To: Design, test accessories
Subject: Kick-off, surface-mount test socket for a QFP chip

Firmware and board developers want to change a 144-lead QFP chip on a prototype without soldering, then later solder the same chip to the same board. We need a test socket that solders to the chip's own pads. Plan for 10,000 a year.

**Chip.** LQFP144 to JEDEC MS-026: body 20 x 20 x 1.4 mm, 36 leads a side at 0.5 mm pitch, 22 mm across the leads, feet 0.6 mm long and 0.15 mm thick. Its leads must stay fit for soldering. Its top must stay open to the air.

**Board.** 1.6 mm thick, with the standard pads between spans of 19.8 and 23.3 mm, at least 0.3 mm wide. Customers will add two plain holes and a few pads where we ask, but won't move the chip's pads. Nothing may stick out below the board. Soldering is by reflow, 220 °C for 60 s, and the joints must be open to inspection.

**Adapters.** Customers' emulation adapters fasten with four M2 screws on a 26 mm square and need at least 3 mm of thread. Expect a technician to push with 30 N and twist with 0.147 N m on any one of them.

**Room and mass.** Within 38 x 38 mm, and 15 mm above the board. At most 12 g, so that it rides through the oven on its paste.

**Electrical.** 0.5 A a lead, at most 40 milliohms through the socket, and 100 megohms between neighbours at 100 V.

**Use.** Bench work in room air, -25 to +85 °C, and at least 20 chip changes.

**Cost.** A mid-priced tool: cost matters, but a doubtful contact costs the customer more than the socket does.

**Making.** We are a connector maker with a toolroom, presses, moulding, plating and assembly machines. Outside suppliers offer turned and milled parts, wire forms, die castings, springs, overmoulding, etching and standard hardware.

**Design reasoning**

**What the brief comes down to**

1. **144 light springs.** Each lead needs its own spring, because feet and mouldings vary in height. I allow 0.1 mm either way and aim for 0.25 mm of deflection at about 0.3 N. That adds up to 144 x 0.32 = 46 N, which the socket must hold without loading the solder.

2. **The technician is the other load.** The M2 screws sit 18.4 mm from the middle on the diagonals. A 30 N push there tips the socket, and the chip's small pads shouldn't carry it.

**Closing the socket**

3. **A screwed frame, not a hinged lid.** With a hinge 16 mm from the middle, the near row of leads is about 5 mm from the axis and the far row 27 mm. When the near side first touches, the far side is still 1.3 mm above its final height, so the chip tips. A latch also adds moving pieces to save seconds on 20 changes. The adapter needs four M2 threads anyway, so the cover uses them.

4. **Press on the feet, not the body.** Four rails under the cover squeeze each foot directly against its contact, so the lead isn't bent. This also leaves a 21.5 mm square opening over the chip.

5. **Fixed stops set the deflection.** The cover lands on four bosses 9.3 mm above the board. Its rails reach down to 6.9 mm; less the 0.15 mm lead, that puts the contact noses at 6.75 mm. They stand free at 7.0 mm. More torque only loads the stops.

**One contact, 144 times**

6. **Blanked flat, standing on edge.** Spring probes would mean assembling 1.44 million small mechanisms a year. A strip contact formed by bending is cheap, but one degree of error at a bend moves the end of a 3.1 mm arm by 0.05 mm. If the whole profile is blanked from 0.2 mm strip, the die fixes nose and tail heights together. The thickness leaves 0.5 - 0.2 = 0.3 mm between neighbours.

7. **A U-shaped spring, not a straight arm.** A straight arm 3.1 mm long and 0.25 mm deep, held at its root, would reach about 1,250 MPa at 0.25 mm. Thinning it to 0.15 mm cures that, but the web is then narrower than the strip is thick, and the force drops below 0.2 N. So the arm turns down into an upright leg that bends too. Stress in the leg is 0.32 x 3.125 / (0.2 x 0.25² / 6) = 480 MPa, before the local rise at the bends.

8. **Beryllium copper, gold over nickel.** Mill-hardened strip yields at 930 MPa and needs no heat treatment after blanking. Gold suits a force this light; tin needs more force to break its oxide.

9. **Held by a tang.** A 0.6 mm high tang with two barbs enters a closed pocket until a shoulder meets the base's ledge. The push goes in on a stub in line with the tang, so the spring carries none of it.

10. **Tails on the chip's pads.** They run from 10.15 to 11.2 mm from the middle, inside the pads' 9.9 to 11.65. The lower arms pass 2.1 mm above the board, which leaves the joints' toes and sides visible.

**Getting each lead onto its nose**

11. **Guides, then teeth.** Four corner guides centre the chip by its end leads, between faces 17.85 mm apart. Roofed teeth 0.2 mm wide then lead each foot into a 0.3 mm gap. The same guide faces locate the cover's rails, with 0.05 mm of play each way.

12. **Springs lie between ribs.** Only the noses stand out, by 0.4 mm. The cover's stops, not the ribs, limit how far a lead sinks, because a lead of at most 0.27 mm fits between the ribs.

**Keeping the technician off the fine joints**

13. **Four solder tabs.** Brass blades, 1.6 x 0.5 mm, stand on added pads 15.5 mm out on the diagonals. The near tab takes 30/4 + 30 x 18.4 / (2 x 15.5) = 25 N, or 31 MPa in the blade. The far tab is lifted with about 10 N. Each blade is turned edge-on to the screwdriver's twist.

14. **Brass inserts, not threads in plastic.** Repeated screwing would wear a thread cut in glass-filled plastic. The inserts go in from the board side, so screw tension pulls their collars onto a shoulder. They finish flush with the bosses, so the cover clamps on brass as well.

15. **Two 1.8 mm pins**, 16 mm apart, enter 1.9 mm holes. They reach 1.0 mm below the board's upper face. The stand-offs stop 0.1 mm above the board, so tails and tabs land first.

**Materials and processes at 10,000 a year**

- **Base and cover:** injection-moulded PPS with 40% glass, which melts near 280 °C and hardly takes up water. A steel cover of this shape would weigh about 8 g against about 2 g, and break the mass limit.
- **Base tool:** parts in the flange, with four slides for the outer ribs and tang pockets. Slots open from 0.24 to 0.3 mm along the pull.
- **Cover tool:** one half forms rails and stop faces, so their height difference doesn't cross the parting line.
- **Contacts:** progressive die, then plating.
- **Tabs:** blanked by one punch, which fixes their length; tumbled and tinned.
- **Inserts:** turned, knurled and tapped from free-cutting brass bar, then nickel plated.
- **Bought:** four M2 x 6 pan-head screws to ISO 7045. Through the 2 mm cover they engage 4 mm.

**Order of assembly**

1. Inspect the base's slots.
2. Press four heated inserts in from the board side.
3. Push the contacts in from outside, one at a time, to their shoulders.
4. Press in four tabs until they bottom, level with the tails.
5. Check that the tails are level within 0.1 mm, and test for shorts.
6. Fit the cover and four screws.

**Check against the brief**

| Target | Verdict |
|---|---|
| 38 x 38 mm, 15 mm high | Met: 34 x 34 mm, 12.9 mm over the screw heads |
| 12 g | Met: 9 g |
| Chip's own pads, joints visible | Toes and sides visible: met, under arms 2.1 mm up. Heels: missed, as the tub's wall at 10.35 mm hides their fillets at 10.15 mm; cut it back, or ask the buyer whether the rest is enough. Pads: to be tested, because with the play of pins and slots all one way a 0.2 mm tail can overhang the side of a 0.3 mm pad by 0.05 mm, or more if the socket also sits turned |
| Nothing below a 1.6 mm board | Met: pins reach 1.0 mm |
| M2 on 26 mm, 3 mm of thread | Met: threaded 6.3 mm through |
| Chip open to the air | Met: 21.5 mm opening |
| Same chip soldered on later | Not shown: 144 tails and four tabs must come off together, and the pads survive it |
| 30 N and 0.147 N m | To be tested: the lifted tab relies on 0.05 mm barbs, and an insert that sits low takes the screw's whole tension on its collar and knurl |
| 0.5 A, 40 milliohms | To be tested: the metal alone is about 17 milliohms |
| 100 megohms at 100 V | To be tested: 0.3 mm gaps |
| -25 to +85 °C, and reflow | To be tested |
| 20 changes, leads unharmed | To be tested |
| Mid-priced | Not costed: tools, gold and single insertion of contacts need pricing |

**Trade-offs, and what stays open**

- The ribs don't stop a lead. If a chip is pressed by hand until its leads sink 0.4 mm, I estimate a local peak of 915 MPa in the spring, close to yield. The slots' floor stops the spring only at 0.45 mm, where the peak is 1,030 MPa, past yield. The floor must rise by 0.1 mm; then this needs testing.
- The widest lead at its limit of position is sprung 0.025 mm aside by the teeth.
- A chip dropped in well off centre can hang tilted. The guides' lead-in reaches only 0.6 mm and must be widened. Until then the user must see it lie flat before fitting the cover.
- The pins also let the socket go on half a turn wrong. Only the one square corner lobe marks pin 1. Before release, one pin must move off the centre line.
- The contacts' stubs stand 0.05 mm proud of the combs, so a metal tool laid along the side can short them. They must end inside the combs, and be pressed by a blade that fits the slots.
- A worn socket has to be unsoldered whole.

design.py (build123d, millimetres) builds the pieces and their assembly, and ends with product, the parts list, where each made piece names the folder of its shop programs. Its other words: bodies: what moves as one, the first standing still; joins: how the copies of a body hold; joints: a tree, each at 0 in the pose drawn; after: joints that move first; holds_by: the pair that keeps a setting, or hand, or load; flexible: thin and springy; stops: copies that meet at the end of a range; order: each copy with the way it comes from, and how far; show: about six seconds of the product at work; stands: false if it is held, hung or bolted down; mounted: what a wall, door or bench holds; comes_out: pulls right out; yearly: how many are made in a year; spec: the ratings, loads, sizes and flows of such a product.

FILE: design.py
"""Surface-mount test socket for a 144-lead QFP, with a screw-down cover: 0.5 A a contact, 20 changes of chip."""
from build123d import *

# Sizes in _Z are heights over the user's board; sizes in _AT are distances from the socket's middle.

# The chip: LQFP144 to JEDEC MS-026
LEADS, PITCH = 36, 0.5
CHIP, LEAD_T = 20, 0.15
LEAD_ROOM = 0.35  # the widest lead, with its tolerance of position

# Base: a tub with a flange of four combs and four lobes
DRAFT = 1
LOBE_AT, LOBE_FLAT, LOBE_CLIP = 17, 4.8, 0.7
BEVEL_W, BEVEL_H = 1, 0.6
COMB_AT = 14.2
NECK_AT = COMB_AT - LOBE_FLAT
TUB_AT, TUB_CLIP = 10.4, 1.2
WINDOW, REBATE = 7.3, 8.6
SLOT_W, GROOVE_AT = 0.3, 10
SLOT_ROOT = 0.24  # the slots narrow from their mouths, as draft
FLOOR_Z, FLANGE_Z, SHELF_Z, DECK_Z, SEAT_Z, GUIDE_Z, STOP_Z = 0.3, 3, 4.75, 6.6, 7.6, 9.2, 9.3
LEDGE_AT, LEDGE_Z = 13.65, 3.35  # the solid ledge within the ribs
BED_AT, BED_Z = 10.45, 5.9  # the slots' floor under the springs
TOOTH_AT, TOOTH_L, TOOTH_H, ROOF_H, ROOF_TAPER = 10.4, 0.55, 0.5, 0.15, 30
WELL, WELL_CLIP, FLOOR_T = 18, 0.6, 1.5
BOSS_D, GUIDE_W, SEAT, LEAD_IN_TAPER = 6, 3, CHIP + 0.2, 20
GUIDE_AT = ((LEADS - 1) * PITCH + LEAD_ROOM) / 2  # the guides' ends centre each row of leads

# Base: the face toward the board
PIN_D, PIN_L, PIN_PITCH, PIN_NOSE = 1.8, 1.3, 16, 0.6
PAD, PAD_PITCH, PAD_Z = (0.8, 2.4), 9.8, 0.1  # the tails land before the stand-offs
GLUE_L, GLUE_W, GLUE_DEPTH = 4.4, 0.9, 0.5
GLUE_PITCH, GLUE_ROWS = (7.9, 1.8), 15.4
DAM_L, DAM_PITCH, DAM_DEPTH = 18.3, 13, 0.25
VENT, VENT_PITCH, VENT_AT = (2.5, 0.4), 6, 5
MARK_D, MARK_PITCH, MARK_DEPTH = 1.9, (17.2, 7.4), 0.1
DIMPLE_D, DIMPLE_AT = 1.5, 5.4

# Contact. The strip is C17200, mill-hardened to TM06 (yield 930 MPa); its material names no temper
CONTACT_T = 0.2
HEEL_AT, TOE_AT, TAIL_H = 10.15, 11.2, 0.25  # on the LQFP144 land pattern, spans 19.8 to 23.3
LEG_W, ARM_Z, BEND_AT, BEND_R = 0.3, 2.1, 14.1, 0.9
SPRING_W, SPRING_R, SPRING_Z = 0.25, 0.8, DECK_Z  # the whole spring lies between ribs
NOSE_AT, NOSE_W, NOSE_Z, DEFLECTION = 10.85, 0.3, 7, 0.25
CONTACT_FORCE = 0.32  # newtons at that deflection
TANG_AT, TANG_Z, TANG_H, TANG_TIP = 12, 3.85, 0.6, 0.15
BARBS, BARB_L = [(13.2, 0.06), (12.6, 0.04)], 0.2  # each barb's distance and its bite into the plastic
POCKET_AT = TANG_AT - 0.1
STUB_AT = COMB_AT + 0.05  # the carrier's stub, in line with the tang, takes the press clear of the ribs
DIE_R = 0.1

# Insert
SCREW_D, SCREW_PITCH, SCREW_GRID = 2, 0.4, 26
INSERT_D, INSERT_GRIP = 3, 0.1  # drawn without the knurl, whose crests add about 0.2 to the grip
INSERT_L = STOP_Z - FLANGE_Z  # flush with its boss, so that the screw clamps the cover on brass
PILOT_D, PILOT_L = 2.8, 0.6
COLLAR_D, COLLAR_SEAT, COLLAR_H, MOUTH = 3.4, 3.5, 0.5, 0.2

# Solder tab
TAB_AT, TAB_W, TAB_T = 15.5, 1.6, 0.5
TAB_DEPTH, TAB_TIP, TAB_BARB, TAB_BARB_L = 1.5, 0.2, 0.05, 0.5

# Cover and screws
COVER_T, COVER_HOLE, COVER_EDGE, COVER_R = 2, 2.4, 0.4, 0.6
RAIL_AT, RAIL_W, RAIL_R = 10.75, 1.2, 0.05  # outside the bend of the shortest MS-026 foot
RAIL_L = 2 * GUIDE_AT  # the guides' draft leaves the cover 0.05 of play each way
RAIL_Z = NOSE_Z - DEFLECTION + LEAD_T  # with no chip in, the rails still press the noses by 0.1
SCREW_L, HEAD_D, HEAD_H = 6, 4, 1.6
CROSS_L, CROSS_W, CROSS_DEPTH = 2.2, 0.5, 1.1
SCREW_TORQUE, DRIVER_PUSH = 0.147, 30  # newton metres at most (0.098 in daily use), and newtons
LIFT = 5  # cover and screws are then clear of the base, and are laid aside by hand

# The contact's corners (distance, height, radius), from the toe round to the heel
TANG_TOP = TANG_Z + TANG_H
TOE_TO_STUB = [
    (TOE_AT, 0, DIE_R), (TOE_AT, TAIL_H, DIE_R), (HEEL_AT + LEG_W, TAIL_H, DIE_R), (HEEL_AT + LEG_W, ARM_Z, DIE_R),
    (BEND_AT, ARM_Z, BEND_R), (BEND_AT, TANG_Z, DIE_R), (STUB_AT, TANG_Z, 0)]
STUB_TO_NOSE = [
    (STUB_AT, TANG_TOP, 0), (BEND_AT, TANG_TOP, DIE_R), (BEND_AT, SPRING_Z, SPRING_R),
    (NOSE_AT + NOSE_W, SPRING_Z, SPRING_W),
    (NOSE_AT + NOSE_W / 2, NOSE_Z, NOSE_W / 2), (NOSE_AT - NOSE_W / 2, NOSE_Z, NOSE_W / 2)]
NOSE_TO_HEEL = [
    (NOSE_AT - NOSE_W / 2, SPRING_Z - SPRING_W, DIE_R),
    (BEND_AT - SPRING_W, SPRING_Z - SPRING_W, SPRING_R - SPRING_W), (BEND_AT - SPRING_W, TANG_TOP, SPRING_W),
    *[(at - ramp, TANG_TOP + rise, 0) for at, bite in BARBS for ramp, rise in ((0, 0), (0, bite), (BARB_L, 0))],
    (TANG_AT, TANG_TOP, TANG_TIP), (TANG_AT, TANG_Z, TANG_TIP), (LEDGE_AT, TANG_Z, 0),
    (LEDGE_AT, ARM_Z + LEG_W, BEND_R - LEG_W), (HEEL_AT, ARM_Z + LEG_W, LEG_W), (HEEL_AT, 0, TAIL_H)]

# One edge of the tab (across, height): lead-in, barb, shank
TAB_TOP = FLANGE_Z + TAB_DEPTH
TAB_EDGE = [(TAB_W / 2 - TAB_TIP, TAB_TOP), (TAB_W / 2 + TAB_BARB, TAB_TOP - TAB_BARB_L),
            (TAB_W / 2 + TAB_BARB, TAB_TOP - 2 * TAB_BARB_L), (TAB_W / 2, TAB_TOP - 2 * TAB_BARB_L), (TAB_W / 2, 0)]


def outline():
    """The plan of base and cover. The lobe with a square corner marks pin 1."""
    shoulder = LOBE_AT - LOBE_FLAT
    with BuildSketch() as plan:
        Rectangle(2 * COMB_AT, 2 * COMB_AT)
        with PolarLocations(0, 4):
            Polygon((COMB_AT, NECK_AT), (LOBE_AT, shoulder), (LOBE_AT, LOBE_AT),
                    (shoulder, LOBE_AT), (NECK_AT, COMB_AT), align=None)
        corners = plan.vertices().sort_by_distance((0, 0, 0))[-4:]
        chamfer([v for v in corners if v.X > 0 or v.Y < 0], LOBE_CLIP)
    return plan.sketch


def slot():
    """The room for one contact: up the tub's wall and round the ledge, with a pocket for its tang."""
    side = [(SLOT_W / 2, FLOOR_Z), (SLOT_ROOT / 2, LEDGE_Z), (SLOT_ROOT / 2, BED_Z), (SLOT_W / 2, DECK_Z)]
    with BuildPart() as room:
        with BuildSketch(Plane.XZ):
            Polygon((GROOVE_AT, 0), (STUB_AT, 0), (STUB_AT, DECK_Z), (BED_AT, DECK_Z), (BED_AT, BED_Z),
                    (LEDGE_AT, BED_Z), (LEDGE_AT, LEDGE_Z), (GROOVE_AT, LEDGE_Z), align=None)
            with Locations((POCKET_AT, TANG_Z)):
                Rectangle(COMB_AT - POCKET_AT, TANG_H, align=Align.MIN)
        extrude(amount=SLOT_W, both=True)
        with BuildSketch(Plane.YZ):
            Polygon(*side, *[(-y, z) for y, z in side[::-1]], align=None)
        extrude(amount=LOBE_AT, mode=Mode.INTERSECT)
    return room.part


def tooth():
    """A divider as wide as its rib, with a roof that leads the chip's leads in."""
    with BuildPart() as divider:
        with BuildSketch():
            Rectangle(TOOTH_L, PITCH - SLOT_W)
        extrude(amount=TOOTH_H)
        extrude(divider.faces().sort_by(Axis.Z)[-1], amount=ROOF_H, taper=ROOF_TAPER)
    return divider.part


def make_base():
    plan, room, divider = outline(), slot(), tooth()
    floor, flange, shelf, deck = (Plane.XY.offset(z) for z in (FLOOR_Z, FLANGE_Z, SHELF_Z, DECK_Z))
    with BuildPart() as base:
        # Bevelled flange
        with BuildSketch(flange):
            add(plan)
        extrude(amount=SHELF_Z - FLANGE_Z)
        underside = base.faces().sort_by(Axis.Z)[0]
        chamfer(underside.edges(), BEVEL_W, BEVEL_H, reference=underside)

        # Tub
        with BuildSketch(flange) as tub:
            Rectangle(2 * TUB_AT, 2 * TUB_AT)
            chamfer(tub.vertices(), TUB_CLIP)
        extrude(amount=FLOOR_Z - FLANGE_Z, taper=DRAFT)

        # Deck that houses the springs, and bosses that stop the cover
        with BuildSketch(shelf):
            Rectangle(2 * COMB_AT, 2 * COMB_AT)
        extrude(amount=DECK_Z - SHELF_Z, taper=DRAFT)
        with BuildSketch(shelf):
            with GridLocations(SCREW_GRID, SCREW_GRID, 2, 2):
                Circle(BOSS_D / 2)
        extrude(amount=STOP_Z - SHELF_Z, taper=DRAFT)

        # Corner guides for the MS-026 body and end leads, with a steep lead-in all round
        with BuildSketch(deck):
            with GridLocations(2 * GUIDE_AT + GUIDE_W, 2 * GUIDE_AT + GUIDE_W, 2, 2):
                Rectangle(GUIDE_W, GUIDE_W)
            Rectangle(SEAT, SEAT, mode=Mode.SUBTRACT)
        guides = extrude(amount=SEAT_Z - DECK_Z, taper=DRAFT)
        extrude(guides.faces().group_by(Axis.Z)[-1], amount=GUIDE_Z - SEAT_Z, taper=LEAD_IN_TAPER)

        # Well that cores out the tub under the chip
        with BuildSketch(deck) as well:
            Rectangle(WELL, WELL)
            chamfer(well.vertices(), WELL_CLIP)
        extrude(amount=FLOOR_Z + FLOOR_T - DECK_Z, taper=DRAFT, mode=Mode.SUBTRACT)
        fillet(base.edges(Select.LAST).group_by(Axis.Z)[0], WELL_CLIP)

        # Window
        with BuildSketch(Plane.XY.offset(FLOOR_Z + FLOOR_T)):
            Rectangle(WINDOW, WINDOW)
        extrude(amount=-FLOOR_T, taper=-DRAFT, mode=Mode.SUBTRACT)

        # The window's rebate and eight glue grooves
        with BuildSketch(floor):
            Rectangle(REBATE, REBATE)
            with GridLocations(0, GLUE_ROWS, 1, 2), GridLocations(*GLUE_PITCH, 2, 2):
                Rectangle(GLUE_L, GLUE_W)
        extrude(amount=GLUE_DEPTH, taper=DRAFT, mode=Mode.SUBTRACT)

        # Shallow channels that keep glue from the tails and the window
        with BuildSketch(floor):
            with GridLocations(DAM_PITCH, 0, 2, 1):
                Rectangle(GLUE_W, DAM_L)
            with Locations((0, VENT_AT)), GridLocations(VENT_PITCH, 0, 2, 1):
                Rectangle(*VENT)
            with Locations((0, DIMPLE_AT)):
                Circle(DIMPLE_D / 2)
        extrude(amount=DAM_DEPTH, mode=Mode.SUBTRACT)

        # Ejector seats
        with BuildSketch(floor):
            with GridLocations(*MARK_PITCH, 2, 3):
                Circle(MARK_D / 2)
        extrude(amount=MARK_DEPTH, mode=Mode.SUBTRACT)

        # Stand-offs and locating pins
        with BuildSketch(floor):
            with GridLocations(PAD_PITCH, PAD_PITCH, 2, 2):
                Rectangle(*PAD)
        extrude(amount=PAD_Z - FLOOR_Z)
        with BuildSketch(floor):
            with GridLocations(0, PIN_PITCH, 1, 2):
                Circle(PIN_D / 2)
        extrude(amount=-PIN_L)
        fillet(base.edges().group_by(Axis.Z)[0], PIN_NOSE)

        # Seats of the inserts
        with Locations(Plane.YX.offset(-FLANGE_Z)), GridLocations(SCREW_GRID, SCREW_GRID, 2, 2):
            CounterBoreHole((INSERT_D - INSERT_GRIP) / 2, COLLAR_SEAT / 2, COLLAR_H)

        # Slots of the solder tabs and of the contacts
        with BuildSketch(flange):
            with PolarLocations(TAB_AT, 4, start_angle=45):
                Rectangle(TAB_T, TAB_W)
        extrude(amount=TAB_DEPTH, mode=Mode.SUBTRACT)
        with PolarLocations(0, 4), GridLocations(0, PITCH, 1, LEADS):
            add(room, mode=Mode.SUBTRACT)

        # A tooth on each rib rises between the MS-026 leads and keeps them on the noses
        with Locations(deck), PolarLocations(TOOTH_AT, 4), GridLocations(0, PITCH, 1, LEADS - 1):
            add(divider)
    return base.part


def make_contact():
    """Blanked flat, origin at the heel: tail, leg, lower arm, shoulder, barbed tang, and a spring with a nose."""
    corners = TOE_TO_STUB + STUB_TO_NOSE + NOSE_TO_HEEL
    with BuildPart() as contact:
        with BuildSketch(Pos(-HEEL_AT, 0)) as profile:
            Polygon(*[(x, y) for x, y, _ in corners], align=None)
            for x, y, radius in corners:
                if radius:
                    fillet(profile.vertices().sort_by_distance((x, y, 0))[0], radius)
        extrude(amount=CONTACT_T / 2, both=True)
    return contact.part


def make_insert():
    """Flanged, knurled and tapped M2."""
    with BuildPart() as insert:
        with BuildSketch(Plane.XZ):
            Polygon((0, 0), (COLLAR_D / 2, 0), (COLLAR_D / 2, COLLAR_H), (INSERT_D / 2, COLLAR_H),
                    (INSERT_D / 2, INSERT_L - PILOT_L), (PILOT_D / 2, INSERT_L), (0, INSERT_L), align=None)
        revolve()
        with Locations(Plane.YX):
            CounterSinkHole(SCREW_D / 2, SCREW_D / 2 + MOUTH, counter_sink_angle=90)
    return insert.part


def make_solder_tab():
    """A barbed blade that bottoms in its slot and stands on the board, to carry the screwdriver's push."""
    with BuildPart() as tab:
        with BuildSketch(Plane.YZ):
            Polygon(*[(-y, z) for y, z in TAB_EDGE], *TAB_EDGE[::-1], align=None)
        extrude(amount=TAB_T / 2, both=True)
    return tab.part


def make_cover():
    # A frame whose four rails press the MS-026 lead feet onto the contacts
    plan = outline()
    with BuildPart() as cover:
        with BuildSketch():
            add(plan)
        extrude(amount=COVER_T, taper=DRAFT)
        with BuildSketch():
            RectangleRounded(2 * RAIL_AT, 2 * RAIL_AT, COVER_R)
        extrude(amount=COVER_T, taper=-DRAFT, mode=Mode.SUBTRACT)
        chamfer(cover.edges().group_by(Axis.Z)[-1], COVER_EDGE)
        with BuildSketch():
            with PolarLocations(RAIL_AT + RAIL_W / 2, 4):
                Rectangle(RAIL_W, RAIL_L)
        extrude(amount=RAIL_Z - STOP_Z, taper=DRAFT)
        fillet(cover.edges().group_by(Axis.Z)[0].sort_by_distance((0, 0, 0))[:4], RAIL_R)
        underside = cover.edges().filter_by_position(Axis.Z, -0.01, 0.01)
        fillet(underside.filter_by(lambda e: abs(e.center().length - RAIL_AT - RAIL_W) < 0.01), COVER_R)
        with GridLocations(SCREW_GRID, SCREW_GRID, 2, 2):
            Hole(COVER_HOLE / 2)
    return cover.part


def make_screw():
    # ISO 7045 pan head, which holds the cover from the chip side
    with BuildPart() as screw:
        with BuildSketch():
            Circle(HEAD_D / 2)
        extrude(amount=HEAD_H)
        fillet(screw.edges().group_by(Axis.Z)[-1], HEAD_H / 2)
        with BuildSketch():
            Circle(SCREW_D / 2)
        extrude(amount=-SCREW_L)
        chamfer(screw.edges().group_by(Axis.Z)[0], SCREW_PITCH / 2)
        for plane in (Plane.XZ, Plane.YZ):  # cross recess
            with BuildSketch(plane):
                Polygon((-CROSS_L / 2, HEAD_H), (-CROSS_W / 2, HEAD_H - CROSS_DEPTH),
                        (CROSS_W / 2, HEAD_H - CROSS_DEPTH), (CROSS_L / 2, HEAD_H), align=None)
            extrude(amount=CROSS_W / 2, both=True, mode=Mode.SUBTRACT)
    return screw.part


if __name__ == "__main__":
    base, contact, insert = make_base(), make_contact(), make_insert()
    tab, cover, screw = make_solder_tab(), make_cover(), make_screw()
    stand = Location((0, 0, LOBE_AT), (-90, 0, 0))
    corners = GridLocations(SCREW_GRID, SCREW_GRID, 2, 2).locations
    slots = [side * lead for side in PolarLocations(HEEL_AT, 4) for lead in GridLocations(0, PITCH, 1, LEADS)]
    assembly = Compound(children=[
        stand * base,  # Base-1
        *[stand * place * Rot(90, 0, 0) * contact for place in slots],  # Contact
        *[stand * place * Pos(0, 0, FLANGE_Z) * insert for place in corners],  # Insert
        *[stand * place * tab for place in PolarLocations(TAB_AT, 4, start_angle=45)],  # Solder tab
        stand * Pos(0, 0, STOP_Z) * cover,  # Cover-1
        *[stand * place * Pos(0, 0, STOP_Z + COVER_T) * screw for place in corners],  # Screw
    ])

CONTACTS = [f"Contact-{n + 1}" for n in range(4 * LEADS)]
INSERTS, TABS, SCREWS = ([f"{name}-{n + 1}" for n in range(4)] for name in ("Insert", "Solder tab", "Screw"))
TURNS = [f"screw {n + 1}" for n in range(4)]
SCREW_AXES = [[p.position.X, STOP_Z, LOBE_AT - p.position.Y] for p in GridLocations(SCREW_GRID, SCREW_GRID, 2, 2)]
UNDONE = round(360 * LIFT / SCREW_PITCH)

product = {
    "name": "QFP test socket, 144 contacts",
    "yearly": 10000,
    "pieces": {
        "Base": {"folder": "base", "material": "PPS-GF40", "finish": "black plastic"},
        "Contact": {"folder": "contact", "material": "beryllium copper", "finish": "gold", "flexible": True},
        "Insert": {"folder": "insert", "material": "brass C360", "finish": "nickel",
                   "threads": [{"male": False, "d": SCREW_D, "pitch": SCREW_PITCH, "from": [0, 0, 0], "to": [0, 0, INSERT_L]}]},
        "Solder tab": {"folder": "solder_tab", "material": "brass C260", "finish": "tin"},
        "Cover": {"folder": "cover", "material": "PPS-GF40", "finish": "black plastic"},
        "Screw": {"bought": f"ISO7045 M{SCREW_D}x{SCREW_L}"},
    },
    "bodies": {"base": ["Base-1"], "cover": ["Cover-1"], **{turn: [copy] for turn, copy in zip(TURNS, SCREWS)}},
    # Contacts and tabs hold by barbs. The knurled inserts are pressed in hot, so that the bosses don't split
    "joins": [["Base-1", copy, "press"] for copy in INSERTS + CONTACTS + TABS],
    "joints": [
        *[{"name": turn, "type": "screw", "on": "base", "moves": turn, "at": at, "axis": [0, 1, 0],
           "pitch": SCREW_PITCH, "range": [0, UNDONE], "comes_out": True} for turn, at in zip(TURNS, SCREW_AXES)],
        {"name": "lift", "type": "slide", "on": "base", "moves": "cover", "at": [0, STOP_Z, LOBE_AT], "axis": [0, 1, 0],
         "range": [0, LIFT], "comes_out": True, "after": dict.fromkeys(TURNS, UNDONE), "holds_by": ["Screw-1", "Cover-1"]},
    ],
    "stops": [{"joint": "lift", "at": 0, "between": ["Cover-1", "Base-1"]},
              *[{"joint": turn, "at": 0, "between": [copy, "Cover-1"]} for turn, copy in zip(TURNS, SCREWS)]],
    "order": [
        {"put": ["Base-1"]},
        {"put": INSERTS, "from": [0, -1, 0], "travel": 10},
        # One straight push seats each shoulder on the ledge. Contacts are stitched singly off the reel
        *[{"put": CONTACTS[n * LEADS + odd:(n + 1) * LEADS:2], "from": way, "travel": 5}
          for n, way in enumerate(([1, 0, 0], [0, 0, -1], [-1, 0, 0], [0, 0, 1])) for odd in (0, 1)],
        {"put": TABS, "from": [0, -1, 0], "travel": 8},
        {"put": ["Cover-1"], "from": [0, 1, 0], "travel": 8},
        {"put": SCREWS, "from": [0, 1, 0], "travel": 8},
    ],
    "show": [
        {"move": dict.fromkeys(TURNS, UNDONE), "seconds": 2},
        {"move": {"lift": LIFT}, "seconds": 1},
        {"move": {"lift": 0}, "seconds": 1},
        {"move": dict.fromkeys(TURNS, 0), "seconds": 2},
    ],
    "stands": False,
    "mounted": TABS,  # soldered to the user's board; the soldered tails are not counted on
    "spec": {
        "size": [2 * LOBE_AT, PIN_L - FLOOR_Z + STOP_Z + COVER_T + HEAD_H, 2 * LOBE_AT],
        "grams": 9, "range_c": [-25, 85],
        "loads": [{"on": "Cover-1", "newtons": round(len(CONTACTS) * CONTACT_FORCE), "way": [0, 1, 0]},
                  {"on": "Screw-1", "newtons": DRIVER_PUSH, "way": [0, -1, 0]},
                  {"joint": "screw 1", "newton_metres": SCREW_TORQUE}],
        "mates": [*[[copy, "M2"] for copy in INSERTS],
                  ["Base-1", "LQFP144 seat, JEDEC MS-026"], ["Contact-1", "LQFP144 land pattern"]],
    },
}
